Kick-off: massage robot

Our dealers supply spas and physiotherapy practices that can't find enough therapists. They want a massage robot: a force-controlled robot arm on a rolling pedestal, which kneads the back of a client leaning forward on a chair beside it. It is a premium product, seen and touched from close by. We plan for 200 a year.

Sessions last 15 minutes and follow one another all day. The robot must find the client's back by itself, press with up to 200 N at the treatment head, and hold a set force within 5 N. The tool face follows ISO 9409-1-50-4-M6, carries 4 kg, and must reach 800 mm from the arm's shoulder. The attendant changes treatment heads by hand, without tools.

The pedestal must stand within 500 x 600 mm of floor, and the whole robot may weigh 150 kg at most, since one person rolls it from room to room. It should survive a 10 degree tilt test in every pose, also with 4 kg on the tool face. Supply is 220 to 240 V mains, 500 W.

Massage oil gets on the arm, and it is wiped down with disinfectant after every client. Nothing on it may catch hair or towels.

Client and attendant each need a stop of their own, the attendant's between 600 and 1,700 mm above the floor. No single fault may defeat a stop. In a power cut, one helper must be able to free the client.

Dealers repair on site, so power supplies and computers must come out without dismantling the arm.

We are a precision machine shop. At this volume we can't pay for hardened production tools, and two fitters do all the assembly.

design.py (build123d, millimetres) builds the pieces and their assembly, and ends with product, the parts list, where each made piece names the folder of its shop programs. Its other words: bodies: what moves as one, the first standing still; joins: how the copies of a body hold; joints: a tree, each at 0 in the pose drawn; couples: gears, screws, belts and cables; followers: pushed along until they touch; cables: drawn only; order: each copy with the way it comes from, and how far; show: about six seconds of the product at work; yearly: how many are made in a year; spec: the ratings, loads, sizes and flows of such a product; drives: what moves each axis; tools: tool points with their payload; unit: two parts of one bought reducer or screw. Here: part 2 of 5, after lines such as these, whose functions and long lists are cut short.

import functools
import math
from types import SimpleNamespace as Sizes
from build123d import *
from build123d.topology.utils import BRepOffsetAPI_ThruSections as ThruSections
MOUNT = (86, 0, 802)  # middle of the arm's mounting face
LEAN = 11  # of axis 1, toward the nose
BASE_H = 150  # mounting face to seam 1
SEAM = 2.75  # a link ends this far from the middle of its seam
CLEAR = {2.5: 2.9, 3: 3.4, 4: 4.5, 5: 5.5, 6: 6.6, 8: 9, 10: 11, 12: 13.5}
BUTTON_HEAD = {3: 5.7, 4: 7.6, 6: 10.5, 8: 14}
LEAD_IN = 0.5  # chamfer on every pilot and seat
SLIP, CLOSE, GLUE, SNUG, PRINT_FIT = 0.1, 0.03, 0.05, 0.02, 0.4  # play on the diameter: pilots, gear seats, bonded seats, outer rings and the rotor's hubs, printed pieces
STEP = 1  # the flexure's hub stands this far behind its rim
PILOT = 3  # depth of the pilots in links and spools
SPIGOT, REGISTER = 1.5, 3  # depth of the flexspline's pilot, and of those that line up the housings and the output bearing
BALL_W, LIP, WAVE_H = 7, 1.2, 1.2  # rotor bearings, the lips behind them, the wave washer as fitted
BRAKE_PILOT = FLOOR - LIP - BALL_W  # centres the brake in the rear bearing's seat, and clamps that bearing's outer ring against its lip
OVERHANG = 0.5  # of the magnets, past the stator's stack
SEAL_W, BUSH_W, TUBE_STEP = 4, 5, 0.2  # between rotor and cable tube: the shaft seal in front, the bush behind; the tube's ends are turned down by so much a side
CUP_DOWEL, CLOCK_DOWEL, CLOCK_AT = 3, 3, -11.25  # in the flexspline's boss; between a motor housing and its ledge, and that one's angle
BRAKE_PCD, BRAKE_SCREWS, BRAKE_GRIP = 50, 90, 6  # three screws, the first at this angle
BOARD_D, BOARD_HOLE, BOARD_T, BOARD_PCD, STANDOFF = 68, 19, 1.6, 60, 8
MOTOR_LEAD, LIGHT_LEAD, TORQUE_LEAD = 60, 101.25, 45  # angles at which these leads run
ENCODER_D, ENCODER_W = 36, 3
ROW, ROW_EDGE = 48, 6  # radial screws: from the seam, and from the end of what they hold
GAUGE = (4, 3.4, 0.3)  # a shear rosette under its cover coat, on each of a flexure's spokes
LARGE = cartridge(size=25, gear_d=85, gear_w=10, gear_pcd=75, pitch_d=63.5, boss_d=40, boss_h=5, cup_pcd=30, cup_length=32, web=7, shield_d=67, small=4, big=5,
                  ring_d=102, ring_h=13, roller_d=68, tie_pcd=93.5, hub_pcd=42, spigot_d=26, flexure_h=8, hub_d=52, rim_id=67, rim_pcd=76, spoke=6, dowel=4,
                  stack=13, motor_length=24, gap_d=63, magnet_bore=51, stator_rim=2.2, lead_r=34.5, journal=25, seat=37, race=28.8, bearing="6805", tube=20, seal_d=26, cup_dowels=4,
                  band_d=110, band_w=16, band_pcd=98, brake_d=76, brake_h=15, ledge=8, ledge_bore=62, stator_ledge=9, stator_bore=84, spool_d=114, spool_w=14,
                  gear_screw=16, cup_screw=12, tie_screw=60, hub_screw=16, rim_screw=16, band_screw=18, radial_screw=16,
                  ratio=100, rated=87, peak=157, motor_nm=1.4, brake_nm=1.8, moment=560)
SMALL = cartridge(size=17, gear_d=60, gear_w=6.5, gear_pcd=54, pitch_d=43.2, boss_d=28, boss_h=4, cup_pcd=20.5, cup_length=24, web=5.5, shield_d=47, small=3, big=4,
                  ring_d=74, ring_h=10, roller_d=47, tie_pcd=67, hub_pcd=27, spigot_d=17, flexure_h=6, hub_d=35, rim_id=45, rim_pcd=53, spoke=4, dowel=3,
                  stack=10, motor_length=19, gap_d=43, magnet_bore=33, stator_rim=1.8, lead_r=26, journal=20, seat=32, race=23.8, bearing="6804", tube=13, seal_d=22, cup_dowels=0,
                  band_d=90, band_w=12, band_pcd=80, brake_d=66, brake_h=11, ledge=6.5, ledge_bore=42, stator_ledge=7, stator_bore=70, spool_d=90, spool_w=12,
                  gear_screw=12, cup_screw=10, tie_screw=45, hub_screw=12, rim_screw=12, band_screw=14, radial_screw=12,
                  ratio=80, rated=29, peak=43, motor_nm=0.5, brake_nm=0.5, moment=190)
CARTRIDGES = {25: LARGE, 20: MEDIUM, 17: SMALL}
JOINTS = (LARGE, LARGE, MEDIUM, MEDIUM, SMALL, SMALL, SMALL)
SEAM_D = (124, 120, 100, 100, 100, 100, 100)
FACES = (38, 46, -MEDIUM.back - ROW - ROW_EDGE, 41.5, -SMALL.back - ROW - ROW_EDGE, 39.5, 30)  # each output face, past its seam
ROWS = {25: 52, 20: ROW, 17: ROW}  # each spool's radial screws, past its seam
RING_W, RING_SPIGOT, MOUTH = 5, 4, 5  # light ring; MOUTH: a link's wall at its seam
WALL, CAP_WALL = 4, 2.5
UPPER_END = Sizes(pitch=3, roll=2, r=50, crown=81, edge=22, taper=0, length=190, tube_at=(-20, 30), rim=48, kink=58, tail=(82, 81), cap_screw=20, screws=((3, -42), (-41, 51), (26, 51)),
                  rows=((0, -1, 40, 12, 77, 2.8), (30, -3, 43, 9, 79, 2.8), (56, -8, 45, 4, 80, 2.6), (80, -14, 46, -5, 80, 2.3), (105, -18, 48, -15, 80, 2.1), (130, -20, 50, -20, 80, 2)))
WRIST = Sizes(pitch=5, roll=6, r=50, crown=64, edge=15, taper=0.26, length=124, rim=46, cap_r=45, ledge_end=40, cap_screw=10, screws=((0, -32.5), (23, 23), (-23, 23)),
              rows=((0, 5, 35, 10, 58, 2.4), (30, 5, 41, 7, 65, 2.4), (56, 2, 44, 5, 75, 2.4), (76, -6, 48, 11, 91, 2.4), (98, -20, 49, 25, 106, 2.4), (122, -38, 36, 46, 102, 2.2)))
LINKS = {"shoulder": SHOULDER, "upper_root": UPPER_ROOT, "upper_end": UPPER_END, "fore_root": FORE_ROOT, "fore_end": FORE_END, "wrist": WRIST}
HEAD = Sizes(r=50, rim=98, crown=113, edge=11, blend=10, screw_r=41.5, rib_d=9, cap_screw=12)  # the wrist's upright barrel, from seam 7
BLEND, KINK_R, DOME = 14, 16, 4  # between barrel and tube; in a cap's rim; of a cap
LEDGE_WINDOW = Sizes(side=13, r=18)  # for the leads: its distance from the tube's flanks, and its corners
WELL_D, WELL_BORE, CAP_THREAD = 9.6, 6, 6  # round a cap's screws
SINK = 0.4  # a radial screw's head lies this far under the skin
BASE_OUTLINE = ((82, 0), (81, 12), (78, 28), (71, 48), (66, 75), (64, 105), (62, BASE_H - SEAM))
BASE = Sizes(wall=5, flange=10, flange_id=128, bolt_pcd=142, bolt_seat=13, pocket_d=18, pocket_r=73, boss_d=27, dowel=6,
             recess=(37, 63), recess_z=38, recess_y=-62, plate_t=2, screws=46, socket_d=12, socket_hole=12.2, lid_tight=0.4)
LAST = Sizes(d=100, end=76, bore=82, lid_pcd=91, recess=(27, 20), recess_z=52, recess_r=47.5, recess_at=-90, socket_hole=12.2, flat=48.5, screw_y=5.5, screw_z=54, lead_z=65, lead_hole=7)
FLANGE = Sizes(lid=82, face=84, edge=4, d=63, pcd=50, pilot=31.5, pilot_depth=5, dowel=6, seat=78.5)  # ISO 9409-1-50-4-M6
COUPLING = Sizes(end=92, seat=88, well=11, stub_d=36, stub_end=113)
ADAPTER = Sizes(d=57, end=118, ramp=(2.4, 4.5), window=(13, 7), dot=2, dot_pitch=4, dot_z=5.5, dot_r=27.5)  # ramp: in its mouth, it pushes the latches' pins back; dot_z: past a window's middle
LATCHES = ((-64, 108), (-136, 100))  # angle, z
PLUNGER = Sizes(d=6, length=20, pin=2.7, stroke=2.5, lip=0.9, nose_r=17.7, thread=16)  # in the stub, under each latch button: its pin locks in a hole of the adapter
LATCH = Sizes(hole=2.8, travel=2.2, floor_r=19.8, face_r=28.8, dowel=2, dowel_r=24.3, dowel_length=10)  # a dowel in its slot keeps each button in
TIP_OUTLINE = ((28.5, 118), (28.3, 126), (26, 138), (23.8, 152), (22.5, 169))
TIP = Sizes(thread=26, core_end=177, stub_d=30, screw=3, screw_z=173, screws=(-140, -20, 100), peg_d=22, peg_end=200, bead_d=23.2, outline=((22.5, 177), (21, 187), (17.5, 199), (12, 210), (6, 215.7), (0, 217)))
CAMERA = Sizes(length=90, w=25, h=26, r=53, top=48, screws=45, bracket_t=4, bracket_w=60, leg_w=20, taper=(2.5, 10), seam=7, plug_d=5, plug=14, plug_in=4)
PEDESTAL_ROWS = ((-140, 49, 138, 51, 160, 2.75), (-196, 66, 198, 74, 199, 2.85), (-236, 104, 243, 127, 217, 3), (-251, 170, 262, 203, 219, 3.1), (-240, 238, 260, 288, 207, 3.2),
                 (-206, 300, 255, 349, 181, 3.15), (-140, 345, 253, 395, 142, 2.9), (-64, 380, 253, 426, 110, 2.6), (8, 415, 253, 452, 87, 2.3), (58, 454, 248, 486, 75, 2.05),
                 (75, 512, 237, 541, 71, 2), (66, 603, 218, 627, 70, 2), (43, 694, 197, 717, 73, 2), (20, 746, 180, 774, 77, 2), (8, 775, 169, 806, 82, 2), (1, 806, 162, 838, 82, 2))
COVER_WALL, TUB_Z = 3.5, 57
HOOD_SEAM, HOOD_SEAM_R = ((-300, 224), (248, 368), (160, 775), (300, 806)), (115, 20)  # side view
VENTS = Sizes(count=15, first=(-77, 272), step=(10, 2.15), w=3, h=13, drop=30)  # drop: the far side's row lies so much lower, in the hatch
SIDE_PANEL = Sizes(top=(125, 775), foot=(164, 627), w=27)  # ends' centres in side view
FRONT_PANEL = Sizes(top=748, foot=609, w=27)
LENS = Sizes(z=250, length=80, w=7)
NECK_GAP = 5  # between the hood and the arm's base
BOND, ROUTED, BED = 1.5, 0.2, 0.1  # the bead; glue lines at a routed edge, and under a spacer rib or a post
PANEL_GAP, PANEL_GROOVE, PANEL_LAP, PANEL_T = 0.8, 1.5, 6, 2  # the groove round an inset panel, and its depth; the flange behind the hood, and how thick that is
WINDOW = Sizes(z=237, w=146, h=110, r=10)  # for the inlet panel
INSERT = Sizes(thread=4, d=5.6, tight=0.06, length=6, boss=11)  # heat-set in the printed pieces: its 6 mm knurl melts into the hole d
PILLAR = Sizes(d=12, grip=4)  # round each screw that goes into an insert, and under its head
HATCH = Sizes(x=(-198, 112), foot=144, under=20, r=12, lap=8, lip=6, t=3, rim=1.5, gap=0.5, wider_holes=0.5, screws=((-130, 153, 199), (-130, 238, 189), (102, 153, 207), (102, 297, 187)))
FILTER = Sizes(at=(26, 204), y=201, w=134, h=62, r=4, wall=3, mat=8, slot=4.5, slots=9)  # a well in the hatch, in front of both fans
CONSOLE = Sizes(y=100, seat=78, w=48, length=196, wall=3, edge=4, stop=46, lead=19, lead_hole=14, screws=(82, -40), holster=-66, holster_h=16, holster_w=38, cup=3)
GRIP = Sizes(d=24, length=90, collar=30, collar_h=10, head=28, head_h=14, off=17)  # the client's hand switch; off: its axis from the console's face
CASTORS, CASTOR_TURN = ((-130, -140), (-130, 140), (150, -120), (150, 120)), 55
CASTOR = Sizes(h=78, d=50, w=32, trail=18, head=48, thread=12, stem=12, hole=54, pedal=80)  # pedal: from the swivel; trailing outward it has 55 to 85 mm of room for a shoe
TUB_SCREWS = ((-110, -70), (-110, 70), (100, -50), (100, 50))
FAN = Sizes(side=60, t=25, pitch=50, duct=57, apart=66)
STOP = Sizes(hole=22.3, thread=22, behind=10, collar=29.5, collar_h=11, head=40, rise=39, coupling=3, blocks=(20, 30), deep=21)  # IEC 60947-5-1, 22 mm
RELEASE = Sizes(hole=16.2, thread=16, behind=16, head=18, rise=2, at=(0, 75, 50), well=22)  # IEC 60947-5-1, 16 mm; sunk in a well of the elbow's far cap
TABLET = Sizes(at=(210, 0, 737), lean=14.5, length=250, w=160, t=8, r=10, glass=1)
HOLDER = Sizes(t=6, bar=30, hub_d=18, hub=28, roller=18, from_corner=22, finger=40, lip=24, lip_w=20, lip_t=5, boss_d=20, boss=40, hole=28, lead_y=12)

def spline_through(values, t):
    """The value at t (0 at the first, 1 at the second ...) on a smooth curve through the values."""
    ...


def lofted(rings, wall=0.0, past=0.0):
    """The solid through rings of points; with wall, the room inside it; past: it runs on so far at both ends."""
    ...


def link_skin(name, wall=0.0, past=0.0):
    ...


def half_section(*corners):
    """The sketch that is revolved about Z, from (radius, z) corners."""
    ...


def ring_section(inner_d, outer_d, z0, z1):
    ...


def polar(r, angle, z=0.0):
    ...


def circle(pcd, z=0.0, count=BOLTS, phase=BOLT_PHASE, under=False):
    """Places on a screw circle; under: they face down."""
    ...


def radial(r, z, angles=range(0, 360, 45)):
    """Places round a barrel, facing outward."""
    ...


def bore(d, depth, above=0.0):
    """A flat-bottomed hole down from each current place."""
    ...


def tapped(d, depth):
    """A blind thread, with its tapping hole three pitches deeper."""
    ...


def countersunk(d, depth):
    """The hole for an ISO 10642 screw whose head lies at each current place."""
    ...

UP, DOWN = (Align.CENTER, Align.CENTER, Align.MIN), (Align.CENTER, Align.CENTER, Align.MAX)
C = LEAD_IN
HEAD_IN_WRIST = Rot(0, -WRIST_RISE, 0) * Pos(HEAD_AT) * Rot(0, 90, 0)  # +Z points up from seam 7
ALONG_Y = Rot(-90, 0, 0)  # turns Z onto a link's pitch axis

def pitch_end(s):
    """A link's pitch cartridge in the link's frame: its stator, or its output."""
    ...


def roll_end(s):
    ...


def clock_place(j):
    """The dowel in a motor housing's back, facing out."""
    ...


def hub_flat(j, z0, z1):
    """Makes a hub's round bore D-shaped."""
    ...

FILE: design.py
@functools.cache
def make_roller_inner_ring(size):
    j = CARTRIDGES[size]
    r, mid, inner, spigot = j.roller_d / 2, j.ring_top - j.ring_h / 2, (j.tube_seat + GLUE) / 2, (j.spigot_d - CLOSE) / 2
    with BuildPart() as ring:  # the crossed rollers are drawn as one ridge
        revolve(half_section((inner, j.ring_foot + SPIGOT, TUBE_STEP), (j.boss_d / 2, j.ring_foot + SPIGOT), (j.boss_d / 2, j.ring_foot, 0.3), (r - 0.25, j.ring_foot), (r - 0.25, mid - 3.4), (r, mid - 3.4), (r + 3.4, mid), (r, mid + 3.4),
                             (r - 0.25, mid + 3.4), (r - 0.25, j.ring_top), (spigot, j.ring_top), (spigot, j.ring_top + PILOT, 0.3), (inner, j.ring_top + PILOT, 0.3)), Axis.Z)
        with Locations(*circle(j.hub_pcd, j.ring_top)):
            bore(j.big, j.ring_h - 2.5)
        with Locations(*circle(j.cup_pcd, j.ring_foot + SPIGOT, phase=0, under=True)):
            bore(j.big, j.ring_h - 2.5)
        for place in circle(j.cup_pcd, j.ring_foot + SPIGOT, j.cup_dowels, under=True):
            with Locations(place):
                bore(CUP_DOWEL, 4)
    return ring.part


@functools.cache
def make_stator(size):
    j = CARTRIDGES[size]
    inner, outer, coil = j.gap_d / 2, j.gear_d / 2, j.gear_d / 2 - j.stator_rim
    half = [(inner, j.stack / 2), (inner + 1.3, j.stack / 2), (inner + 1.3, j.motor_length / 2, 1.2), (coil, j.motor_length / 2, 1.2), (coil, j.stack / 2), (outer, j.stack / 2)]
    with BuildPart() as stator:
        revolve(half_section(*[(r, j.motor_mid + z, *c) for r, z, *c in half], *[(r, j.motor_mid - z, *c) for r, z, *c in half[::-1]]), Axis.Z)
        with Locations((0, 0, j.motor_mid)):
            with PolarLocations(inner, 18):  # slot mouths
                Box(2, 1.2, j.stack + 1, mode=Mode.SUBTRACT)
    return stator.part


@functools.cache
def make_magnet_ring(size):
    j = CARTRIDGES[size]
    with BuildPart() as rotor:
        revolve(ring_section(j.magnet_bore, j.gap_d - 1.2, j.collar, j.collar + j.stack + 2 * OVERHANG), Axis.Z)
        with Locations((0, 0, j.motor_mid)):
            with PolarLocations(j.gap_d / 2, 20):  # between the magnets
                Box(5, 0.5, j.stack + 4, mode=Mode.SUBTRACT)
    return rotor.part


@functools.cache
def make_ball_inner_ring(size):
    j = CARTRIDGES[size]
    with BuildPart() as ring:
        revolve(half_section((j.journal / 2, 0, 0.3), (j.race / 2, 0), (j.race / 2, 2), (j.race / 2 - 0.6, 3.5), (j.race / 2, 5), (j.race / 2, BALL_W), (j.journal / 2, BALL_W, 0.3)), Axis.Z)
    return ring.part


@functools.cache
def make_ball_outer_ring(size):
    j = CARTRIDGES[size]
    inner, seal, outer = j.race / 2 + 0.05, j.seat / 2 - 2.1, j.seat / 2
    with BuildPart() as ring:
        revolve(half_section((inner, 0.3), (seal, 0.3), (seal, 0), (outer, 0, 0.3), (outer, BALL_W, 0.3), (seal, BALL_W), (seal, BALL_W - 0.3), (inner, BALL_W - 0.3),
                             (inner, 5), (inner - 0.6, 3.5), (inner, 2)), Axis.Z)  # the row of balls is drawn as a ridge
    return ring.part


@functools.cache
def make_wave_washer(size):
    r, t = CARTRIDGES[size].seat / 2 - 0.2, 0.3
    with BuildPart() as washer:
        with BuildSketch(Plane.XZ):
            with BuildLine():
                for lift in (0, t):
                    ThreePointArc((-r - 0.1, WAVE_H - t + lift + 0.1), (0, lift), (r + 0.1, WAVE_H - t + lift + 0.1))
                for x in (-r - 0.1, r + 0.1):
                    Line((x, WAVE_H - t + 0.1), (x, WAVE_H + 0.1))
            make_face()
        extrude(amount=r + 1, both=True)
        revolve(ring_section(2 * r - 4.4, 2 * r, -1, 3), Axis.Z, mode=Mode.INTERSECT)
    return washer.part


@functools.cache
def make_brake_body(size):
    j = CARTRIDGES[size]
    inner, pilot, nose = j.hub_seat / 2 + 2.8, (j.seat - CLOSE) / 2, j.back + BRAKE_PILOT
    with BuildPart() as body:
        revolve(half_section((inner, j.back), (pilot - 2, j.back), (pilot - 2, nose), (pilot, nose, 0.3), (pilot, j.back), (j.brake_d / 2, j.back, C), (j.brake_d / 2, j.brake_back, C), (inner, j.brake_back), (inner, j.back - 4.2), (21.5, j.back - 4.2), (21.5, j.back - 1.8), (inner, j.back - 1.8)), Axis.Z)
        with Locations(*circle(BRAKE_PCD, j.brake_back, 3, BRAKE_SCREWS, under=True)):
            CounterBoreHole(CLEAR[3] / 2, 3, j.brake_h - BRAKE_GRIP)
        with Locations(*circle(BOARD_PCD, j.brake_back, 3, 0, under=True)):
            bore(3, 7.5)
        with Locations(Rot(0, 0, MOTOR_LEAD) * Pos(23.5, 0, j.brake_back)):
            Box(20, 6, j.brake_h, align=(Align.MIN, Align.CENTER, Align.MIN), mode=Mode.SUBTRACT)
    return body.part


@functools.cache
def make_brake_disc(size):
    j = CARTRIDGES[size]
    r, race, nose = j.hub_seat / 2, j.race / 2 - 0.3, j.back + BRAKE_PILOT  # its hub stops on the rear bearing's inner ring
    with BuildPart() as disc:
        revolve(half_section((r, nose), (race, nose), (race, j.back - 1), (r + 2.5, j.back - 1), (r + 2.5, j.back - 2), (21, j.back - 2), (21, j.back - 4), (r + 2.5, j.back - 4), (r + 2.5, j.brake_back - 0.5), (r, j.brake_back - 0.5)), Axis.Z)
        hub_flat(j, j.brake_back - 0.5, j.back - 1)
    return disc.part


@functools.cache
def make_encoder_ring(bore_d):
    with BuildPart() as ring:
        revolve(ring_section(bore_d, ENCODER_D, 0, ENCODER_W), Axis.Z)
    return ring.part


@functools.cache
def make_output_ring(size):
    j = CARTRIDGES[size]
    lip, seat = j.tube / 2 - 1, (j.tube_seat + SNUG) / 2
    with BuildPart() as ring:  # its lip stops on the cable tube's end
        revolve(half_section((lip, j.encoder_foot, 0.4), (ENCODER_D / 2, j.encoder_foot), (ENCODER_D / 2, j.encoder_foot + ENCODER_W), (seat, j.encoder_foot + ENCODER_W, 0.3), (seat, j.tube_end), (lip, j.tube_end)), Axis.Z)
    return ring.part


@functools.cache
def make_encoder_reader():  # two heads, one for each ring
    with BuildPart() as reader:
        Box(6, 12, 7.5, align=UP)
    return reader.part


@functools.cache
def make_gauge_amplifier(size):
    j = CARTRIDGES[size]
    with BuildPart() as amplifier:  # potted, on the hub's wall in a window; it reads the spokes on both sides of that window as one full bridge
        revolve(ring_section(j.hub_d, j.rim_id - 2.2, -j.flexure_h + 0.5, -STEP - 0.5), Axis.Z, 30)
    return amplifier.part


@functools.cache
def make_strain_gauge():
    with BuildPart() as gauge:
        Box(*GAUGE, align=UP)
    return gauge.part


@functools.cache
def make_plug(length, width, height):
    """A latched plug in its keyed socket; the lead leaves along +X."""
    with BuildPart() as plug:
        Box(length, width, height, align=UP)
        with Locations((length / 4, 0, height)):
            Box(length / 2, width, 0.2 * height, mode=Mode.SUBTRACT)
            Box(length / 2, width / 3, 0.2 * height, align=DOWN)
    return plug.part


# ================================================================ links
def ledge_level(s):
    """Where a link's pitch cartridge bears on it, from the seam."""
    return -JOINTS[s.pitch].back - FACES[s.pitch] if s.roll < s.pitch else FACES[s.pitch]


def pitch_bore(s):
    """Half section of what is machined about the pitch axis: mouth, pilot, ledge and the hole in it."""
    j, level, mouth = JOINTS[s.pitch], ledge_level(s), s.r - MOUTH
    start = [(0, SEAM - 1), (mouth + C + 1, SEAM - 1), (mouth, SEAM + C)]
    if s.roll < s.pitch:
        return start + [(mouth, level), (j.stator_bore / 2, level), (j.stator_bore / 2, s.rim + 1), (0, s.rim + 1)]
    pilot = j.gear_d / 2
    return start + [(mouth, SEAM + RING_SPIGOT + 1), (pilot + C + 1, SEAM + RING_SPIGOT + 1), (pilot + C + 1, level - PILOT - 1), (pilot, level - PILOT + C), (pilot, level),
                    (j.ledge_bore / 2, level), (j.ledge_bore / 2, s.rim + 1), (0, s.rim + 1)]


def roll_row(s):
    """The radial screws' distance from a link's roll seam, and the depth of the shoulder that their band stops on."""
    j = JOINTS[s.roll]
    return (ROWS[j.size], ROWS[j.size] + j.spool_w / 2) if s.roll < s.pitch else (ROW, ROW + ROW_EDGE)


def roll_bore(s):
    """Half section about the roll axis, from the seam inward."""
    mouth, stop = SEAM_D[s.roll] / 2 - MOUTH, roll_row(s)[1]
    return [(0, SEAM - 1), (mouth + C + 1, SEAM - 1), (mouth, SEAM + C), (mouth, stop), (mouth - 1.2, stop), (mouth - 1.2, stop + 5), (0, stop + 5)]


def roll_seam(s):
    """The roll seam in a link's frame; +Z points into the link."""
    return HEAD_IN_WRIST if s is WRIST else Pos(*s.tube_at, s.length) * Rot(180, 0, 0)


def cap_zone(s, lift=0.0, ease=0.0):
    """All that lies outside a link's rim, where the cap is. ease: the cap stands so far off the sloping part."""
    with BuildPart() as zone:
        if s is WRIST:
            with Locations(ALONG_Y * Pos(0, 0, s.rim + lift)):
                Cylinder(s.cap_r - lift - ease, 40, align=UP)
        else:
            with BuildSketch(Plane.YZ) as side:
                far = (2 * s.tail[1] - s.rim + lift, 2 * s.tail[0] - s.kink - ease - lift / 2)
                Polygon((s.rim + lift, -80), (far[0], -80), far, (s.rim + lift, s.kink - ease - lift / 2), align=None)
                fillet(side.vertices().group_by(Axis.X)[0].sort_by(Axis.Y)[-1], KINK_R - lift)
            extrude(amount=90, both=True)
    return zone.part


def cast_ledge(s):
    """A link's ledge turns up with the rim and runs out into both walls, round the window that the leads pass."""
    (_, near, half, *_), (_, far, *_) = s.rows[2:4]
    with BuildPart() as ledge:
        add(cap_zone(s, ledge_level(s) - PILOT - s.rim))
        with BuildSketch(Plane.XZ):
            with Locations(((near + far) / 2, s.kink)):
                RectangleRounded(2 * (half - LEDGE_WINDOW.side), 100, LEDGE_WINDOW.r, align=(Align.CENTER, Align.MIN))
        extrude(amount=-150, mode=Mode.SUBTRACT)
    return ledge.part


@functools.cache
def link_room(name):
    """The room in a link as it is cored, short of the ledge, the mouth and the sleeve, which are bored."""
    s = LINKS[name]
    with BuildPart() as room:
        add(link_skin(name, WALL, 1))
        with Locations((0, SEAM + RING_SPIGOT, s.r - 1)):
            Box(200, 20, 200, align=(Align.CENTER, Align.MAX, Align.MAX), mode=Mode.SUBTRACT)
        if s is WRIST:
            with Locations((0, ledge_level(s) - PILOT, s.ledge_end)):  # this ledge runs square into both walls
                Box(200, s.rim - ledge_level(s) + PILOT + 2, 200, align=(Align.CENTER, Align.MIN, Align.MAX), mode=Mode.SUBTRACT)
            with Locations(HEAD_IN_WRIST * Pos(0, 0, head_ledge() - PILOT)):
                Cylinder(HEAD.r - 2, PILOT + SMALL.stator_ledge, align=UP, mode=Mode.SUBTRACT)
        else:
            add(cast_ledge(s), mode=Mode.SUBTRACT)
            with Locations((0, 0, s.length - roll_row(s)[1] - 4)):
                Box(300, 300, 100, align=UP, mode=Mode.SUBTRACT)
    return room.part


def ledge_holes(j, stator):
    """The holes through a ledge, about its cartridge: (diameter, x, y)."""
    pcd, single = (j.band_pcd, (CLOCK_DOWEL + 0.2, *tuple(clock_place(j).position)[:2])) if stator else (j.rim_pcd, (j.dowel, j.rim_pcd / 2, 0))
    return [(CLEAR[j.big], at.position.X, at.position.Y) for at in circle(pcd)] + [single]


def drill_ledge(frame, j, stator):
    depth = j.stator_ledge if stator else j.ledge
    for d, x, y in ledge_holes(j, stator):
        with Locations(frame * Pos(x, y, j.back if stator else depth)):
            bore(d, depth)


def cap_screw_places(s, y):
    return [Pos(x, y, z) * ALONG_Y for x, z in s.screws]


@functools.cache
def make_link(name):
    s = LINKS[name]
    with BuildPart() as link:
        add(link_skin(name))
        add(cap_zone(s), mode=Mode.SUBTRACT)
        add(link_room(name), mode=Mode.SUBTRACT)
        revolve(ALONG_Y * half_section(*pitch_bore(s)), Axis.Y, mode=Mode.SUBTRACT)
        revolve(roll_seam(s) * half_section(*roll_bore(s)), Axis((*s.tube_at, 0), (0, 0, 1)), mode=Mode.SUBTRACT)
        drill_ledge(pitch_end(s), JOINTS[s.pitch], s.roll < s.pitch)
        with Locations(*cap_screw_places(s, s.rim)):
            bore(3, s.rim - ledge_level(s) + PILOT, above=1)
        with Locations(*[roll_seam(s) * at for at in radial(SEAM_D[s.roll] / 2 - SINK, roll_row(s)[0])]):
            countersunk(JOINTS[s.roll].big, MOUTH + 1)
    return link.part


RELEASE_AT = Pos(RELEASE.at) * ALONG_Y  # on its well's floor


@functools.cache
def make_cap(name):
    s = LINKS[name]
    with BuildPart() as room:
        add(link_skin(name, CAP_WALL, 1))
        with Locations(*cap_screw_places(s, s.rim - 5)):
            Cylinder(WELL_D / 2, 60, align=UP, mode=Mode.SUBTRACT)
        if s is UPPER_END:
            with Locations(RELEASE_AT * Pos(0, 0, -CAP_WALL)):
                Cylinder(RELEASE.well / 2 + CAP_WALL, 20, align=UP, mode=Mode.SUBTRACT)
    with BuildPart() as cap:
        add(link_skin(name))
        add(cap_zone(s, ease=0.3), mode=Mode.INTERSECT)
        add(room.part, mode=Mode.SUBTRACT)
        with Locations(*cap_screw_places(s, s.rim + s.cap_screw - CAP_THREAD)):
            bore(WELL_BORE, 0, above=30)
            bore(CLEAR[3], s.cap_screw)
        if s is UPPER_END:
            with Locations(RELEASE_AT):
                bore(RELEASE.well, 0, above=20)
                bore(RELEASE.hole, CAP_WALL)
    return cap.part


def head_ledge():
    """Where cartridge 7 bears in the wrist's head, from seam 7."""
    return -SMALL.back - FACES[6]


def head_bore():
    mouth, hole = HEAD.r - MOUTH, SMALL.stator_bore / 2
    return [(0, SEAM - 1), (mouth + C + 1, SEAM - 1), (mouth, SEAM + C), (mouth, head_ledge()), (hole, head_ledge()), (hole, head_ledge() + SMALL.stator_ledge + 1), (0, head_ledge() + SMALL.stator_ledge + 1)]


def head_screw_places(z):
    return circle(2 * HEAD.screw_r, z, 4, 45)


@functools.cache
def wrist_skin(past=0.0):
    with BuildPart() as skin:
        add(link_skin("wrist", 0, past))
        with Locations(HEAD_IN_WRIST * Pos(0, 0, SEAM - past)):
            Cylinder(HEAD.r, HEAD.rim - SEAM + 2 * past, align=UP)
        off_axis = lambda edge: math.hypot(*tuple((HEAD_IN_WRIST.inverse() * Pos(edge @ 0.5)).position)[:2])
        fillet([edge for edge in skin.edges().filter_by(GeomType.BSPLINE) if abs(off_axis(edge) - HEAD.r) < 0.01], HEAD.blend)
    return skin.part


def head_room(past=1.0):
    """The cored room over the head's ledge, with a rib for each of the cap's screws."""
    with BuildPart() as room:
        with Locations((0, 0, head_ledge() + SMALL.stator_ledge)):
            Cylinder(HEAD.r - MOUTH + 0.5, HEAD.rim - head_ledge() - SMALL.stator_ledge + past, align=UP)
        with Locations(*head_screw_places(HEAD.rim - 14)):
            Cylinder(HEAD.rib_d / 2, 14 + past, align=UP, mode=Mode.SUBTRACT)
    return HEAD_IN_WRIST * room.part


@functools.cache
def make_wrist():
    s = WRIST
    with BuildPart() as wrist:
        add(wrist_skin())
        add(cap_zone(s), mode=Mode.SUBTRACT)
        add(link_room("wrist"), mode=Mode.SUBTRACT)
        add(head_room(), mode=Mode.SUBTRACT)
        revolve(ALONG_Y * half_section(*pitch_bore(s)), Axis.Y, mode=Mode.SUBTRACT)
        revolve(HEAD_IN_WRIST * half_section(*head_bore()), Axis(HEAD_IN_WRIST), mode=Mode.SUBTRACT)
        drill_ledge(pitch_end(s), SMALL, False)
        drill_ledge(roll_end(s), SMALL, True)
        with Locations(*cap_screw_places(s, s.rim)):
            bore(3, s.rim - ledge_level(s) + PILOT)
        with Locations(*[HEAD_IN_WRIST * at for at in head_screw_places(HEAD.rim)]):
            tapped(3, CAP_THREAD + 1.5)
    return wrist.part


@functools.cache
def make_head_cap():
    def dome(inset):
        with BuildSketch(Plane.XZ) as sketch:
            with BuildLine():
                side = (HEAD.r - inset, HEAD.crown - 2 - inset)
                Polyline((0, HEAD.crown - inset), (0, HEAD.rim), (HEAD.r - inset, HEAD.rim), side)
                TangentArc((0, HEAD.crown - inset), side, tangent=(1, 0))
            make_face()
            fillet(sketch.vertices().group_by(Axis.X)[-1].sort_by(Axis.Y)[-1], HEAD.edge - inset)
        return sketch.sketch

    with BuildPart() as room:
        revolve(dome(CAP_WALL), Axis.Z)
        with Locations(*head_screw_places(HEAD.rim)):
            Cylinder(WELL_D / 2, 20, align=UP, mode=Mode.SUBTRACT)
    with BuildPart() as cap:
        revolve(dome(0), Axis.Z)
        add(room.part, mode=Mode.SUBTRACT)
        with Locations(*head_screw_places(HEAD.rim + HEAD.cap_screw - CAP_THREAD)):
            bore(WELL_BORE, 0, above=10)
            bore(CLEAR[3], HEAD.cap_screw)
    return cap.part


# ================================================================ arm base
def base_ledge():
    return BASE_H + FACES[0] + LARGE.back


def base_outline(inset=0.0, past=0.0):
    with BuildSketch(Plane.XZ) as sketch:
        with BuildLine():
            points = [(r - inset, z) for r, z in BASE_OUTLINE]
            Spline(*points, tangents=((-0.03, 1), (-0.04, 1)))
            (r0, z0), (r1, z1) = points[0], points[-1]
            Polyline(points[-1], *[(r1, z1 + past)] * (past > 0), (0, z1 + past), (0, z0 - past), *[(r0, z0 - past)] * (past > 0), points[0])
        make_face()
    return sketch.sketch


def base_bore():
    mouth, pilot, top, hole = SEAM_D[0] / 2 - MOUTH, LARGE.band_d / 2, BASE_H - SEAM, LARGE.stator_bore / 2
    return [(0, top + 1), (mouth + C + 1, top + 1), (mouth, top - C), (mouth, top - 12), (pilot + C + 1, top - 12), (pilot + C + 1, base_ledge() + PILOT + 1), (pilot, base_ledge() + PILOT - C), (pilot, base_ledge()),
            (hole, base_ledge()), (hole, base_ledge() - LARGE.stator_ledge), (pilot, base_ledge() - LARGE.stator_ledge), (pilot, base_ledge() - LARGE.stator_ledge - 3), (0, base_ledge() - LARGE.stator_ledge - 3)]


BASE_SOCKET = Pos(0, BASE.recess_y, BASE.recess_z) * Rot(90, 0, 0)  # on the recess's floor, facing out


@functools.cache
def base_room():
    with BuildPart() as room:
        revolve(base_outline(BASE.wall), Axis.Z)
        revolve(ring_section(BASE.flange_id, 200, 0, BASE.flange), Axis.Z, mode=Mode.SUBTRACT)
        with Locations((0, 0, base_ledge() + PILOT)):  # ledge
            bore(200, PILOT + LARGE.stator_ledge)
        with Locations((0, 0, BASE_H)):  # mouth
            bore(200, 14)
        with Locations(*circle(2 * BASE.pocket_r, 0, 4, 45)):
            Cylinder(BASE.boss_d / 2, base_ledge(), align=UP, mode=Mode.SUBTRACT)
        with BuildSketch(Plane(BASE_SOCKET).offset(-BASE.wall - 1)):
            SlotOverall(BASE.recess[1] + 2 * WALL, BASE.recess[0] + 2 * WALL, rotation=90)
        extrude(amount=30, mode=Mode.SUBTRACT)
    return room.part


@functools.cache
def make_arm_base():
    with BuildPart() as base:
        revolve(base_outline(), Axis.Z)
        add(base_room(), mode=Mode.SUBTRACT)
        revolve(half_section(*base_bore()), Axis.Z, mode=Mode.SUBTRACT)
        with Locations(*circle(2 * BASE.pocket_r, BASE.bolt_seat, 4, 45)):
            bore(BASE.pocket_d, 0, above=BASE_H)
        with Locations(*circle(BASE.bolt_pcd, BASE.bolt_seat, 4, 45)):
            bore(CLEAR[8], BASE.bolt_seat)
        with Locations(*circle(BASE.bolt_pcd, 0, 2, 0, under=True)):
            bore(BASE.dowel + SLIP, 7)
        drill_ledge(Pos(0, 0, BASE_H + FACES[0]), LARGE, True)
        with BuildSketch(Plane(BASE_SOCKET)):
            SlotOverall(BASE.recess[1], BASE.recess[0], rotation=90)
        extrude(amount=30, mode=Mode.SUBTRACT)
        with Locations(BASE_SOCKET):
            bore(BASE.socket_d + 8, BASE.wall + 1)
            with GridLocations(0, BASE.screws, 1, 2):
                bore(3, BASE.wall + 1)
    return base.part


@functools.cache
def make_socket_plate():
    with BuildPart() as plate:
        with BuildSketch():
            SlotOverall(BASE.recess[1] - 1, BASE.recess[0] - 1, rotation=90)
            Circle(BASE.socket_hole / 2, mode=Mode.SUBTRACT)
            with GridLocations(0, BASE.screws, 1, 2):
                Circle(CLEAR[3] / 2, mode=Mode.SUBTRACT)
        extrude(amount=BASE.plate_t)
    return plate.part


@functools.cache
def make_socket_lid():
    """Flush with the arm base, over socket and screws; drawn free, a little over its recess."""
    b = BASE
    with BuildPart() as lid:
        with BuildSketch(Plane(BASE_SOCKET).offset(b.plate_t)):
            SlotOverall(b.recess[1] + b.lid_tight, b.recess[0] + b.lid_tight, rotation=90)
        extrude(amount=30)
        revolve(base_outline(), Axis.Z, mode=Mode.INTERSECT)
        with Locations(BASE_SOCKET * Pos(0, 0, b.plate_t + 5)):
            bore(b.socket_d + 8, 6)
        with Locations(*[BASE_SOCKET * Pos(0, y, b.plate_t + 2) for y in (-b.screws / 2, b.screws / 2)]):
            bore(BUTTON_HEAD[3] + 1, 3)
    return lid.part


@functools.cache
def make_round_socket(thread, d, out, behind, pins):
    """A panel socket whose thread goes through the panel at z = 0."""
    with BuildPart() as socket:
        revolve(half_section((0, -behind), (thread / 2, -behind, C), (thread / 2, 0), (d / 2 + 2, 0), (d / 2 + 2, 0.18 * out, 0.1), (d / 2 - 1, 0.18 * out), (d / 2 - 1, 0.45 * out), (d / 2, 0.45 * out), (d / 2, out, 0.3),
                             (d / 2 - 1.5, out), (d / 2 - 1.5, 0.8 * out), (0, 0.8 * out)), Axis.Z)
        with Locations((0, 0, 0.8 * out)):
            with PolarLocations(d / 4, pins):
                bore(d / 12, 3)
    return socket.part


@functools.cache
def make_panel_nut(thread, across, height):
    with BuildPart() as nut:
        with BuildSketch():
            RegularPolygon(across / 2, 6, major_radius=False)
            Circle(thread / 2, mode=Mode.SUBTRACT)
        extrude(amount=height)
    return nut.part


# ================================================================ last link and tool, about seam 7; +Z points to the tip
def last_link_section():
    r, face, mouth = LAST.d / 2, FACES[6], LAST.d / 2 - MOUTH
    return [(mouth, SEAM, C), (r, SEAM), (r, LAST.end), (LAST.bore / 2, LAST.end, C), (LAST.bore / 2, face + SMALL.ledge), (SMALL.ledge_bore / 2, face + SMALL.ledge), (SMALL.ledge_bore / 2, face),
            (SMALL.gear_d / 2, face), (SMALL.gear_d / 2, face - PILOT, C), (mouth, face - PILOT)]


LAST_SOCKET = Rot(0, 0, LAST.recess_at) * Pos(LAST.recess_r, 0, LAST.recess_z) * Rot(0, 90, 0)


def bracket_screws(r):
    return [Pos(r, y, LAST.screw_z) * Rot(0, 90, 0) for y in (-LAST.screw_y, LAST.screw_y)]


@functools.cache
def make_last_link():
    with BuildPart() as link:
        revolve(half_section(*last_link_section()), Axis.Z)
        drill_ledge(Pos(0, 0, FACES[6]), SMALL, False)
        with Locations(*circle(LAST.lid_pcd, LAST.end)):
            tapped(3, 7)
        with Locations(LAST_SOCKET):
            Box(LAST.recess[1], LAST.recess[0] + 10, 10, align=UP, mode=Mode.SUBTRACT)
            bore(12, 10)
        with Locations((LAST.flat, 0, CAMERA.top - CAMERA.bracket_t)):  # flat for the camera's bracket
            Box(10, 40, CAMERA.h + CAMERA.bracket_t - 1, align=(Align.MIN, Align.CENTER, Align.MIN), mode=Mode.SUBTRACT)
        with Locations(*bracket_screws(LAST.flat)):
            bore(3, 10)
        with Locations(*radial(LAST.flat, LAST.lead_z, [0])):
            bore(LAST.lead_hole, 10)
    return link.part


def tool_flange_section():
    spigot = (LAST.bore - SLIP) / 2
    return [(0, LAST.end - PILOT), (spigot, LAST.end - PILOT, C), (spigot, LAST.end), (LAST.d / 2, LAST.end), (LAST.d / 2, FLANGE.lid), (FLANGE.d / 2, FLANGE.lid), (FLANGE.d / 2, FLANGE.face, 0.3),
            (FLANGE.pilot / 2, FLANGE.face, C), (FLANGE.pilot / 2, FLANGE.face - FLANGE.pilot_depth), (0, FLANGE.face - FLANGE.pilot_depth)]


@functools.cache
def make_tool_flange():
    with BuildPart() as flange:
        revolve(half_section(*tool_flange_section()), Axis.Z)
        fillet(flange.edges().filter_by(GeomType.CIRCLE).group_by(SortBy.RADIUS)[-1].sort_by(Axis.Z)[-1], FLANGE.edge)
        with Locations(*circle(LAST.lid_pcd, FLANGE.lid)):
            CounterBoreHole(CLEAR[3] / 2, 3, FLANGE.lid - FLANGE.seat)
        with Locations(*circle(FLANGE.pcd, FLANGE.face, 4, 45)):
            Hole(3)
        with Locations((FLANGE.pcd / 2, 0, FLANGE.face)):
            Hole(FLANGE.dowel / 2)
    return flange.part


def latch_places(r):
    return [radial(r, z, [angle])[0] for angle, z in LATCHES]


def coupling_section():
    spigot, stub = (FLANGE.pilot - CLOSE) / 2, (COUPLING.stub_d - SLIP) / 2
    return [(0, FLANGE.face - 4), (spigot, FLANGE.face - 4, C), (spigot, FLANGE.face), (FLANGE.d / 2, FLANGE.face, 0.3), (FLANGE.d / 2, COUPLING.end, C), (stub, COUPLING.end),
            (stub, COUPLING.stub_end, C), (0, COUPLING.stub_end)]


@functools.cache
def make_coupling():
    with BuildPart() as coupling:
        revolve(half_section(*coupling_section()), Axis.Z)
        with Locations(*circle(FLANGE.pcd, COUPLING.end, 4, 45)):
            CounterBoreHole(CLEAR[6] / 2, COUPLING.well / 2, COUPLING.end - COUPLING.seat)
        with Locations((FLANGE.pcd / 2, 0, COUPLING.end)):
            Hole((FLANGE.dowel + SLIP) / 2)
        with Locations(*latch_places(COUPLING.stub_d / 2)):  # each plunger is screwed in from behind
            bore(PLUNGER.d, PLUNGER.thread)
            with Locations((0, 0, -PLUNGER.thread)):
                bore(CLEAR[PLUNGER.d], COUPLING.stub_d - PLUNGER.thread)
    return coupling.part


@functools.cache
def make_plunger_body():
    p = PLUNGER
    with BuildPart() as body:
        revolve(half_section((0, -p.length), (p.d / 2, -p.length, 0.6), (p.d / 2, 0, 0.6), (p.pin / 2 + 0.05, 0), (p.pin / 2 + 0.05, -p.lip), (p.pin / 2 + 0.5, -p.lip),
                             (p.pin / 2 + 0.5, -0.75 * p.length), (0, -0.75 * p.length)), Axis.Z)
        with Locations((0, 0, -p.length)):  # for the driver
            Box(p.d, 1, 1.2, align=UP, mode=Mode.SUBTRACT)
    return body.part

@functools.cache
def make_plunger_pin():
    p = PLUNGER
    with BuildPart() as pin:  # its collar stops under the body's lip
        revolve(half_section((0, -p.lip - 1.2), (p.pin / 2 + 0.4, -p.lip - 1.2), (p.pin / 2 + 0.4, -p.lip), (p.pin / 2, -p.lip), (p.pin / 2, p.stroke), (0, p.stroke)), Axis.Z)
        fillet(pin.edges().filter_by(GeomType.CIRCLE).sort_by(Axis.Z)[-1], 1.1)
    return pin.part


ADAPTER_FLOOR = Pos(0, 0, COUPLING.stub_end + 1) * Rot(180, 0, 0)  # facing the stub


def adapter_section():
    r, inner, floor, (wide, long) = ADAPTER.d / 2, COUPLING.stub_d / 2, ADAPTER_FLOOR.position.Z, ADAPTER.ramp
    return [(inner + wide, COUPLING.end), (r, COUPLING.end, 0.3), (r, ADAPTER.end), (15 - SLIP / 2, ADAPTER.end), (15 - SLIP / 2, ADAPTER.end + PILOT, C), (CLEAR[8] / 2, ADAPTER.end + PILOT), (CLEAR[8] / 2, floor),
            (inner, floor), (inner, COUPLING.end + long)]


def adapter_dots(angle, z):
    """The floors of the three dimples under a window."""
    return [radial(ADAPTER.dot_r, z + ADAPTER.dot_z, [angle])[0] * Pos(0, k * ADAPTER.dot_pitch) for k in (-1, 0, 1)]


def latch_dowels():
    """Each goes in from the adapter's nearer face: its place there, facing out, and the wall as far as the window."""
    (first, low), (second, high), half = *LATCHES, ADAPTER.window[1] / 2
    return [(Pos(polar(LATCH.dowel_r, first, ADAPTER.end)), ADAPTER.end - low - half), (Pos(polar(LATCH.dowel_r, second, COUPLING.end)) * Rot(180, 0, 0), high - half - COUPLING.end)]


@functools.cache
def make_adapter():
    with BuildPart() as adapter:
        revolve(half_section(*adapter_section()), Axis.Z)
        with Locations(ADAPTER_FLOOR * Pos(0, 0, -SINK)):
            countersunk(8, 1)
        for at in latch_places(LATCH.floor_r):
            with BuildSketch(Plane(at)):
                RectangleRounded(ADAPTER.window[1], ADAPTER.window[0], 2)
            extrude(amount=10, mode=Mode.SUBTRACT)
            with Locations(at):
                bore(LATCH.hole, 3)
        for at, wall in latch_dowels():
            with Locations(at):
                bore(LATCH.dowel, wall)
        with Locations(*[dot for latch in LATCHES for dot in adapter_dots(*latch)]):
            bore(ADAPTER.dot, 0, above=2)
    return adapter.part


@functools.cache
def make_latch_button():
    """About the tool's axis. With both buttons pressed home, at 18 N each, the plungers' round ends lie flush with the stub, and the head pulls off."""
    b, back = LATCH, LATCH.floor_r + LATCH.travel
    with BuildPart() as button:
        with BuildSketch(Plane.XY.offset(back)):
            RectangleRounded(ADAPTER.window[1] - PRINT_FIT, ADAPTER.window[0] - PRINT_FIT, 2)
        extrude(amount=b.face_r - back)
        with Locations((0, 0, back)):
            Cylinder((b.hole - PRINT_FIT) / 2, back - PLUNGER.nose_r - PLUNGER.stroke, align=DOWN)
        with BuildSketch(Plane.YZ):
            SlotCenterPoint((0, b.dowel_r + b.travel / 2), (0, b.dowel_r + 0.1), b.dowel + PRINT_FIT)
        extrude(amount=ADAPTER.window[1], both=True, mode=Mode.SUBTRACT)
    return button.part


def tip_flank():
    return Edge.make_spline([Vector(point) for point in TIP_OUTLINE], [(-0.01, 1), (-0.05, 1)])


@functools.cache
def make_tip_body():
    (r0, z0), (r1, z1) = TIP_OUTLINE[0], TIP_OUTLINE[-1]
    stub = (TIP.stub_d - SLIP) / 2
    with BuildPart() as body:
        with BuildSketch(Plane.XZ):
            with BuildLine():
                add(tip_flank())
                Polyline((r1, z1), (stub, z1), (stub, TIP.core_end - 1), (stub - C, TIP.core_end - C), (0, TIP.core_end - C), (0, z0 + PILOT + C), (15, z0 + PILOT + C), (15, z0), (r0, z0))
            make_face()
        revolve(axis=Axis.Z)
        with Locations(Pos(0, 0, z0 + PILOT + C) * Rot(180, 0, 0)):
            tapped(8, TIP.thread)
    return body.part


def tip_core_section():
    r, z, peg = TIP_OUTLINE[-1][0], TIP_OUTLINE[-1][1], TIP.peg_d / 2
    return [(TIP.stub_d / 2, z, C), (r, z), (r, TIP.core_end), (TIP.stub_d / 2 + 3, TIP.core_end), (TIP.stub_d / 2 + 3, TIP.core_end + 3), (peg, TIP.core_end + 3), (peg, TIP.peg_end - 8), (TIP.bead_d / 2, TIP.peg_end - 8),
            (TIP.bead_d / 2, TIP.peg_end - 7.5), (peg - 3, TIP.peg_end), (0, TIP.peg_end), (0, TIP.core_end), (TIP.stub_d / 2, TIP.core_end)]


@functools.cache
def make_tip_core():
    with BuildPart() as core:
        revolve(half_section(*tip_core_section()), Axis.Z)
        with Locations(*radial(TIP_OUTLINE[-1][0], TIP.screw_z, TIP.screws)):
            bore(TIP.screw, 9)
    return core.part


def tip_outline():
    with BuildSketch(Plane.XZ) as sketch:
        with BuildLine():
            Spline(*TIP.outline, tangents=((-0.08, 1), (-1, 0)))
            Polyline(TIP.outline[-1], (0, TIP.core_end), TIP.outline[0])
        make_face()
    return sketch.sketch


@functools.cache
def make_tip():
    with BuildPart() as tip:
        revolve(tip_outline(), Axis.Z)
        revolve(half_section((0, TIP.core_end), *tip_core_section()[3:11]), Axis.Z, mode=Mode.SUBTRACT)
    return tip.part


@functools.cache
def make_camera_bracket():
    top, t = CAMERA.top, CAMERA.bracket_t
    with BuildPart() as bracket:
        with BuildSketch(Plane.XY.offset(top - t)) as shelf:
            Polygon((LAST.flat, -CAMERA.leg_w / 2), (CAMERA.r + 6, -CAMERA.bracket_w / 2), (CAMERA.r + CAMERA.w - 3, -CAMERA.bracket_w / 2), (CAMERA.r + CAMERA.w - 3, CAMERA.bracket_w / 2),
                    (CAMERA.r + 6, CAMERA.bracket_w / 2), (LAST.flat, CAMERA.leg_w / 2), align=None)
            fillet(shelf.vertices().filter_by_position(Axis.X, CAMERA.r, 100), 5)
        extrude(amount=t)
        with Locations((LAST.flat, 0, top)):
            Box(CAMERA.r - LAST.flat - 0.5, CAMERA.leg_w, CAMERA.h - 2, align=(Align.MIN, Align.CENTER, Align.MIN))
        with Locations(*[(CAMERA.r + CAMERA.w / 2, y, top) for y in (-CAMERA.screws / 2, CAMERA.screws / 2)]):
            bore(CLEAR[3], t)
        with Locations(*bracket_screws(CAMERA.r - 0.5)):
            countersunk(3, 6)
        with Locations(*radial(CAMERA.r, LAST.lead_z, [0])):
            bore(LAST.lead_hole, 6)
    return bracket.part


@functools.cache
def make_camera():
    with BuildPart() as camera:
        with BuildSketch():
            RectangleRounded(CAMERA.w, CAMERA.length, 10)
        draw_in, nose = CAMERA.taper
        extrude(amount=CAMERA.h - nose)
        extrude(camera.faces().sort_by(Axis.Z)[-1], nose, taper=math.degrees(math.atan2(draw_in, nose)))
        fillet(camera.edges().group_by(Axis.Z)[0], 2)
        with BuildSketch(Plane.XY.offset(CAMERA.seam)):  # between the case's halves
            RectangleRounded(CAMERA.w + 2, CAMERA.length + 2, 11)
            RectangleRounded(CAMERA.w - 1, CAMERA.length - 1, 9.5, mode=Mode.SUBTRACT)
        extrude(amount=0.8, mode=Mode.SUBTRACT)
        with BuildSketch(Plane.XY.offset(CAMERA.h)):  # front glass, two imagers, projector and colour camera
            RectangleRounded(CAMERA.w - 8, CAMERA.length - 8, 6)
        extrude(amount=-0.5, mode=Mode.SUBTRACT)
        with Locations(*[(0, y, CAMERA.h) for y in (-33, -18, 4, 32)]):
            bore(7, 1.5)
        with Locations(*[Pos(0, y, 0) * Rot(180, 0, 0) for y in (-CAMERA.screws / 2, CAMERA.screws / 2)]):
            bore(3, 5.5)
        with Locations(*radial(CAMERA.w / 2, LAST.lead_z - CAMERA.top, [180])):  # socket
            bore(CAMERA.plug_d, CAMERA.plug_in)
    return camera.part


@functools.cache
def make_camera_plug():
    with BuildPart() as plug:
        revolve(half_section((0, 0), (CAMERA.plug_d / 2, 0, 0.3), (CAMERA.plug_d / 2, CAMERA.plug, 0.8), (0, CAMERA.plug)), Axis.Z)
    return plug.part


# ================================================================ pedestal: covers
@functools.cache
def pedestal_rings():
    rings, count = [], 48
    for i in range(3 * len(PEDESTAL_ROWS) - 2):
        x0, z0, x1, z1, half, n = (spline_through(column, i / 3) for column in zip(*PEDESTAL_ROWS))
        turns = [2 * math.pi * (k + 0.5) / count for k in range(count)]
        spots = [(math.cos(t) / (q := (abs(math.cos(t)) ** n + abs(math.sin(t)) ** n) ** (1 / n)), math.sin(t) / q) for t in turns]
        rings.append([Vector((x0 + x1 + (x1 - x0) * u) / 2, half * v, (z0 + z1 + (z1 - z0) * u) / 2) for u, v in spots])
    return rings


@functools.cache
def pedestal_skin(wall=0.0):
    return lofted(pedestal_rings(), wall)


def seam_side(upper, lift=0.0):
    """Side view of all that is hood (upper) or tub; lift moves the seam so far toward the hood."""
    ways = [(Vector(b) - Vector(a)).normalized() for a, b in zip(HOOD_SEAM, HOOD_SEAM[1:])]
    normals = [Vector(-way.Y, way.X) for way in (ways[0], *ways, ways[-1])]
    seam = [tuple(Vector(p) + (m + n) * (lift / (1 + m.dot(n))))[:2] for p, m, n in zip(HOOD_SEAM, normals, normals[1:])]
    level = lambda x: MOUNT[2] + (x - MOUNT[0]) * math.tan(math.radians(LEAN)) - NECK_GAP / math.cos(math.radians(LEAN)) - lift if upper else TUB_Z
    with BuildSketch(Plane.XZ) as side:
        Polygon(*seam, *[(x, level(x)) for x in (seam[-1][0], seam[0][0])], align=None)
        for corner, radius in zip(seam[1:3], (HOOD_SEAM_R[0] - lift, max(HOOD_SEAM_R[1] + lift, 2))):
            fillet(side.vertices().sort_by_distance((*corner, 0))[0], radius)
    return side.sketch


def slope(a, b):
    """Of the line from a to b in side view, in degrees."""
    return math.degrees(math.atan2(b[1] - a[1], b[0] - a[0]))


def vent_middles():
    return [(VENTS.first[0] + k * VENTS.step[0], VENTS.first[1] + k * VENTS.step[1]) for k in range(VENTS.count)]


def vent_row(drop=0.0):
    with BuildSketch(Plane.XZ) as row:
        with Locations(*[(x, z - drop) for x, z in vent_middles()]):
            SlotOverall(VENTS.h, VENTS.w, rotation=90)
    return row.sketch


TABLET_AT = Pos(TABLET.at) * Rot(0, 90 - TABLET.lean, 0)  # on the tablet's back; X runs down it, Z out of the screen
HOLDER_HOLE_Z = (TABLET_AT * Pos(0, 0, -22)).position.Z


@functools.cache
def make_tub():
    with BuildPart() as room:
        add(pedestal_skin(COVER_WALL))
        with Locations((0, 0, TUB_Z + COVER_WALL)):
            Box(600, 600, 50, align=DOWN, mode=Mode.SUBTRACT)
    with BuildPart() as tub:
        add(pedestal_skin())
        extrude(seam_side(False), 300, both=True, mode=Mode.INTERSECT)
        add(room.part, mode=Mode.SUBTRACT)
        extrude(vent_row(), 300, mode=Mode.SUBTRACT)
        with BuildSketch(Plane.YZ.offset(150)):
            with Locations((0, WINDOW.z)):
                RectangleRounded(WINDOW.w, WINDOW.h, WINDOW.r)
            with Locations((0, HOLDER_HOLE_Z)):
                Circle(HOLDER.hole / 2)
        extrude(amount=150, mode=Mode.SUBTRACT)
        with BuildSketch(Plane.XY.offset(TUB_Z)):
            with Locations(*CASTORS):
                Circle(CASTOR.hole / 2)
            with Locations(*TUB_SCREWS):
                Circle(4)
        extrude(amount=25, both=True, mode=Mode.SUBTRACT)
        extrude(hatch_outline(), -300, mode=Mode.SUBTRACT)
    return tub.part


def hatch_outline(grow=0.0):
    """Its top edge follows the seam."""
    (front, back), rise = (HATCH.x[0] - grow, HATCH.x[1] + grow), grow / math.cos(math.radians(slope(*HOOD_SEAM[:2]))) - HATCH.under
    with BuildSketch(Plane.XZ) as window:
        Polygon((front, HATCH.foot - grow), (back, HATCH.foot - grow), (back, seam_height(back) + rise), (front, seam_height(front) + rise), align=None)
        fillet(window.vertices(), max(HATCH.r + grow, 1))
    return window.sketch


OUTWARD = Rot(-90, 0, 0)  # turns Z toward the far side
HATCH_AT = Rot(7, 0, 6)  # hatch and frame have their own axes, square to the wall as a whole, so that they lie flat in the powder bed
HATCH_SEATS = [Pos(x, y, z) * OUTWARD for x, z, y in HATCH.screws]
OWN_SEATS = [HATCH_AT.inverse() * seat for seat in HATCH_SEATS]
FILTER_AT = Pos(FILTER.at[0], FILTER.y, FILTER.at[1]) * OUTWARD  # on the well's floor
FANS_AT = [FILTER_AT * Pos(side * FAN.apart / 2, 0, -INSERT.length) * Rot(180, 0, 0) for side in (-1, 1)]


def fan_holes():
    return [(x * FAN.pitch / 2, y * FAN.pitch / 2) for x in (-1, 1) for y in (-1, 1)]


def screw_wells(seats, wider=0.0):
    with Locations(*[seat * Pos(0, 0, PILLAR.grip) for seat in seats]):
        bore(BUTTON_HEAD[INSERT.thread] + 0.6 + wider, 0, above=30)
        bore(CLEAR[INSERT.thread] + wider, PILLAR.grip)


@functools.cache
def make_hatch_frame():
    """Bonded behind the tub's window, which its rim lines; it carries the hatch."""
    with BuildPart() as rim:
        extrude(hatch_outline(-ROUTED), -300)
        extrude(hatch_outline(-ROUTED - HATCH.rim), -300, mode=Mode.SUBTRACT)
        add(pedestal_skin(), mode=Mode.INTERSECT)
        add(pedestal_skin(COVER_WALL + BOND + 1), mode=Mode.SUBTRACT)
    with BuildPart() as blank:
        extrude(hatch_outline(HATCH.lap), -300)
        extrude(hatch_outline(-HATCH.lip), -300, mode=Mode.SUBTRACT)
        add(pedestal_skin(COVER_WALL + BOND + HATCH.t), mode=Mode.SUBTRACT)
        with Locations(*[seat * Pos(0, 0, -INSERT.length - 1) for seat in HATCH_SEATS]):
            Cylinder(PILLAR.d / 2 + 3, 30, align=UP)
        add(pedestal_skin(COVER_WALL + BOND), mode=Mode.INTERSECT)
        add(rim.part)
    with BuildPart() as frame:
        add(HATCH_AT.inverse() * blank.part)
        with Locations(*OWN_SEATS):
            bore(PILLAR.d + 1, 0, above=30)
            bore(INSERT.d, INSERT.length + 1)
    return frame.part


@functools.cache
def make_hatch():
    """Flush with the tub. Both fans stand on the back of its well, and draw through the filter mat and the slots."""
    w = FILTER
    with BuildPart() as blank:
        extrude(hatch_outline(-ROUTED - HATCH.rim - HATCH.gap), -300)
        add(pedestal_skin(COVER_WALL), mode=Mode.SUBTRACT)
        with Locations(*HATCH_SEATS):
            Cylinder(PILLAR.d / 2, 30, align=UP)
        with BuildSketch(Plane(FILTER_AT).offset(-INSERT.length)):
            RectangleRounded(w.w + 2 * w.wall, w.h + 2 * w.wall, w.r + w.wall)
        extrude(amount=40)
        add(pedestal_skin(), mode=Mode.INTERSECT)
        with BuildSketch(Plane(FILTER_AT)):
            RectangleRounded(w.w, w.h, w.r)
        extrude(amount=40, mode=Mode.SUBTRACT)
        for fan_at in FANS_AT:
            with BuildSketch(Plane(fan_at)):
                with GridLocations(w.slot + 1.5, 0, w.slots, 1):
                    Rectangle(w.slot, FAN.duct)
                Circle(FAN.duct / 2 - 1, mode=Mode.INTERSECT)
                with Locations(*fan_holes()):
                    Circle(INSERT.d / 2)
            extrude(amount=-INSERT.length, mode=Mode.SUBTRACT)
        extrude(vent_row(VENTS.drop), -300, mode=Mode.SUBTRACT)
    with BuildPart() as hatch:
        add(HATCH_AT.inverse() * blank.part)
        screw_wells(OWN_SEATS, HATCH.wider_holes)
    return hatch.part


@functools.cache
def make_filter_mat():
    with BuildPart() as mat:  # drawn free, 1 mm over its well
        with BuildSketch():
            RectangleRounded(FILTER.w + 1, FILTER.h + 1, FILTER.r)
        extrude(amount=FILTER.mat)
    return mat.part


@functools.cache
def make_insert():
    i = INSERT
    with BuildPart() as insert:  # without its knurl's teeth
        revolve(half_section((i.thread / 2, -i.length), ((i.d + i.tight) / 2, -i.length, LEAD_IN), ((i.d + i.tight) / 2, 0), (i.thread / 2, 0)), Axis.Z)
    return insert.part


PANEL_MIDDLE = (Vector(SIDE_PANEL.top) + Vector(SIDE_PANEL.foot)) / 2


def inset(name, grow=0.0):
    """The prism through the hood in which an inset panel or the lens lies, so much wider all round."""
    with BuildPart() as prism:
        if name in ("left", "right"):
            with BuildSketch(Plane.XZ):
                SlotCenterPoint(PANEL_MIDDLE, SIDE_PANEL.top, SIDE_PANEL.w + 2 * grow)
            extrude(amount=100 if name == "left" else -100)
        else:
            with BuildSketch(Plane.YZ.offset(95 if name == "front" else -200)):
                if name == "front":
                    SlotCenterPoint((0, (FRONT_PANEL.top + FRONT_PANEL.foot) / 2), (0, FRONT_PANEL.top), FRONT_PANEL.w + 2 * grow)
                else:
                    with Locations((0, LENS.z)):
                        SlotOverall(LENS.length + 2 * grow, LENS.w + 2 * grow)
            extrude(amount=-100)
    return prism.part


@functools.cache
def make_hood():
    with BuildPart() as hood:
        add(pedestal_skin())
        extrude(seam_side(True), 300, both=True, mode=Mode.INTERSECT)
        add(pedestal_skin(COVER_WALL), mode=Mode.SUBTRACT)
        add([inset(name) for name in ("left", "right", "front", "lens")], mode=Mode.SUBTRACT)
    return hood.part


@functools.cache
def make_inset(name):
    """A neck panel or the lens: flush with the hood, and bonded behind it by a flange."""
    with BuildPart() as rebate:
        add(inset(name, PANEL_LAP + 1))
        add(inset(name, -ROUTED), mode=Mode.SUBTRACT)
        add(pedestal_skin(COVER_WALL + BOND), mode=Mode.SUBTRACT)
    with BuildPart() as groove:
        add(inset(name, 1))
        add(inset(name, -PANEL_GAP), mode=Mode.SUBTRACT)
        add(pedestal_skin(PANEL_GROOVE), mode=Mode.SUBTRACT)
    with BuildPart() as panel:
        add(inset(name, PANEL_LAP))
        add(pedestal_skin(), mode=Mode.INTERSECT)
        add(pedestal_skin(COVER_WALL + BOND + PANEL_T), mode=Mode.SUBTRACT)
        add(rebate.part, mode=Mode.SUBTRACT)
        add(groove.part, mode=Mode.SUBTRACT)
    return panel.part


CONSOLE_AT = Pos(PANEL_MIDDLE.X, CONSOLE.y, PANEL_MIDDLE.Y) * Rot(0, 90 - slope(SIDE_PANEL.foot, SIDE_PANEL.top), 0) * Rot(90, 180, 0)  # on its face; Y runs up the panel
CONSOLE_SCREWS = [Pos(0, y, CONSOLE.seat - CONSOLE.y) for y in CONSOLE.screws]
CONSOLE_SEATS = [CONSOLE_AT * seat for seat in CONSOLE_SCREWS]
FORK = Pos(0, CONSOLE.holster, GRIP.off) * Rot(-90, 0, 0)  # on the top of the hand switch's fork
GRIP_AT = CONSOLE_AT * FORK * Pos(0, 0, -CONSOLE.cup)


@functools.cache
def make_console_panel():
    """The right neck panel, with two bosses for the console and a hole for its leads."""
    with BuildPart() as panel:
        with Locations(*CONSOLE_SEATS):
            Cylinder(INSERT.boss / 2, 25, align=DOWN)
        add(pedestal_skin(COVER_WALL), mode=Mode.SUBTRACT)
        add(make_inset("right"))
        with Locations(*CONSOLE_SEATS):
            bore(INSERT.d, INSERT.length + 1)
        with Locations(CONSOLE_AT * Pos(0, CONSOLE.lead)):
            bore(CONSOLE.lead_hole, 50)
    return panel.part


@functools.cache
def make_console():
    """Carries the stop button, and the hand switch hangs in its fork."""
    c = CONSOLE
    with BuildPart() as console:
        with BuildSketch():
            SlotOverall(c.length, c.w, rotation=90)
        extrude(amount=-60)
        fillet(console.edges().group_by(Axis.Z)[-1], c.edge)
        with BuildSketch(Plane.XY.offset(-c.wall)):
            SlotOverall(c.length - 2 * c.wall, c.w - 2 * c.wall, rotation=90)
        extrude(amount=-60, mode=Mode.SUBTRACT)
        add(Pos(0, 0, PRINT_FIT) * CONSOLE_AT.inverse() * pedestal_skin(), mode=Mode.SUBTRACT)
        with Locations(*CONSOLE_SCREWS):
            Cylinder(PILLAR.d / 2, c.y - c.seat, align=UP)
        screw_wells(CONSOLE_SCREWS)
        with Locations((0, c.stop)):
            bore(STOP.hole, c.wall)
        with BuildSketch(Plane(FORK)):
            with Locations((0, GRIP.off + 1)):
                RectangleRounded(c.holster_w, GRIP.off + GRIP.collar / 2 + 1, 1, align=(Align.CENTER, Align.MAX))
            SlotCenterPoint((0, -GRIP.collar), (0, 0), GRIP.d + 2 * PRINT_FIT, mode=Mode.SUBTRACT)
        extrude(amount=-c.holster_h)
        with Locations(FORK):
            bore(GRIP.collar + 2 * PRINT_FIT, c.cup)
    return console.part


def seam_height(x):
    (x0, z0), (x1, z1) = HOOD_SEAM[:2]
    return z0 + (z1 - z0) * (x - x0) / (x1 - x0)


# X runs along the seam, and Z points to the hood
SIDE_SEAM = Pos(0, 0, seam_height(0)) * Rot(0, -slope(*HOOD_SEAM[:2]), 0)
SPINE_SEAM = Pos(HOOD_SEAM[1][0], 0, HOOD_SEAM[1][1]) * Rot(0, -slope(*HOOD_SEAM[1:3]), 0)
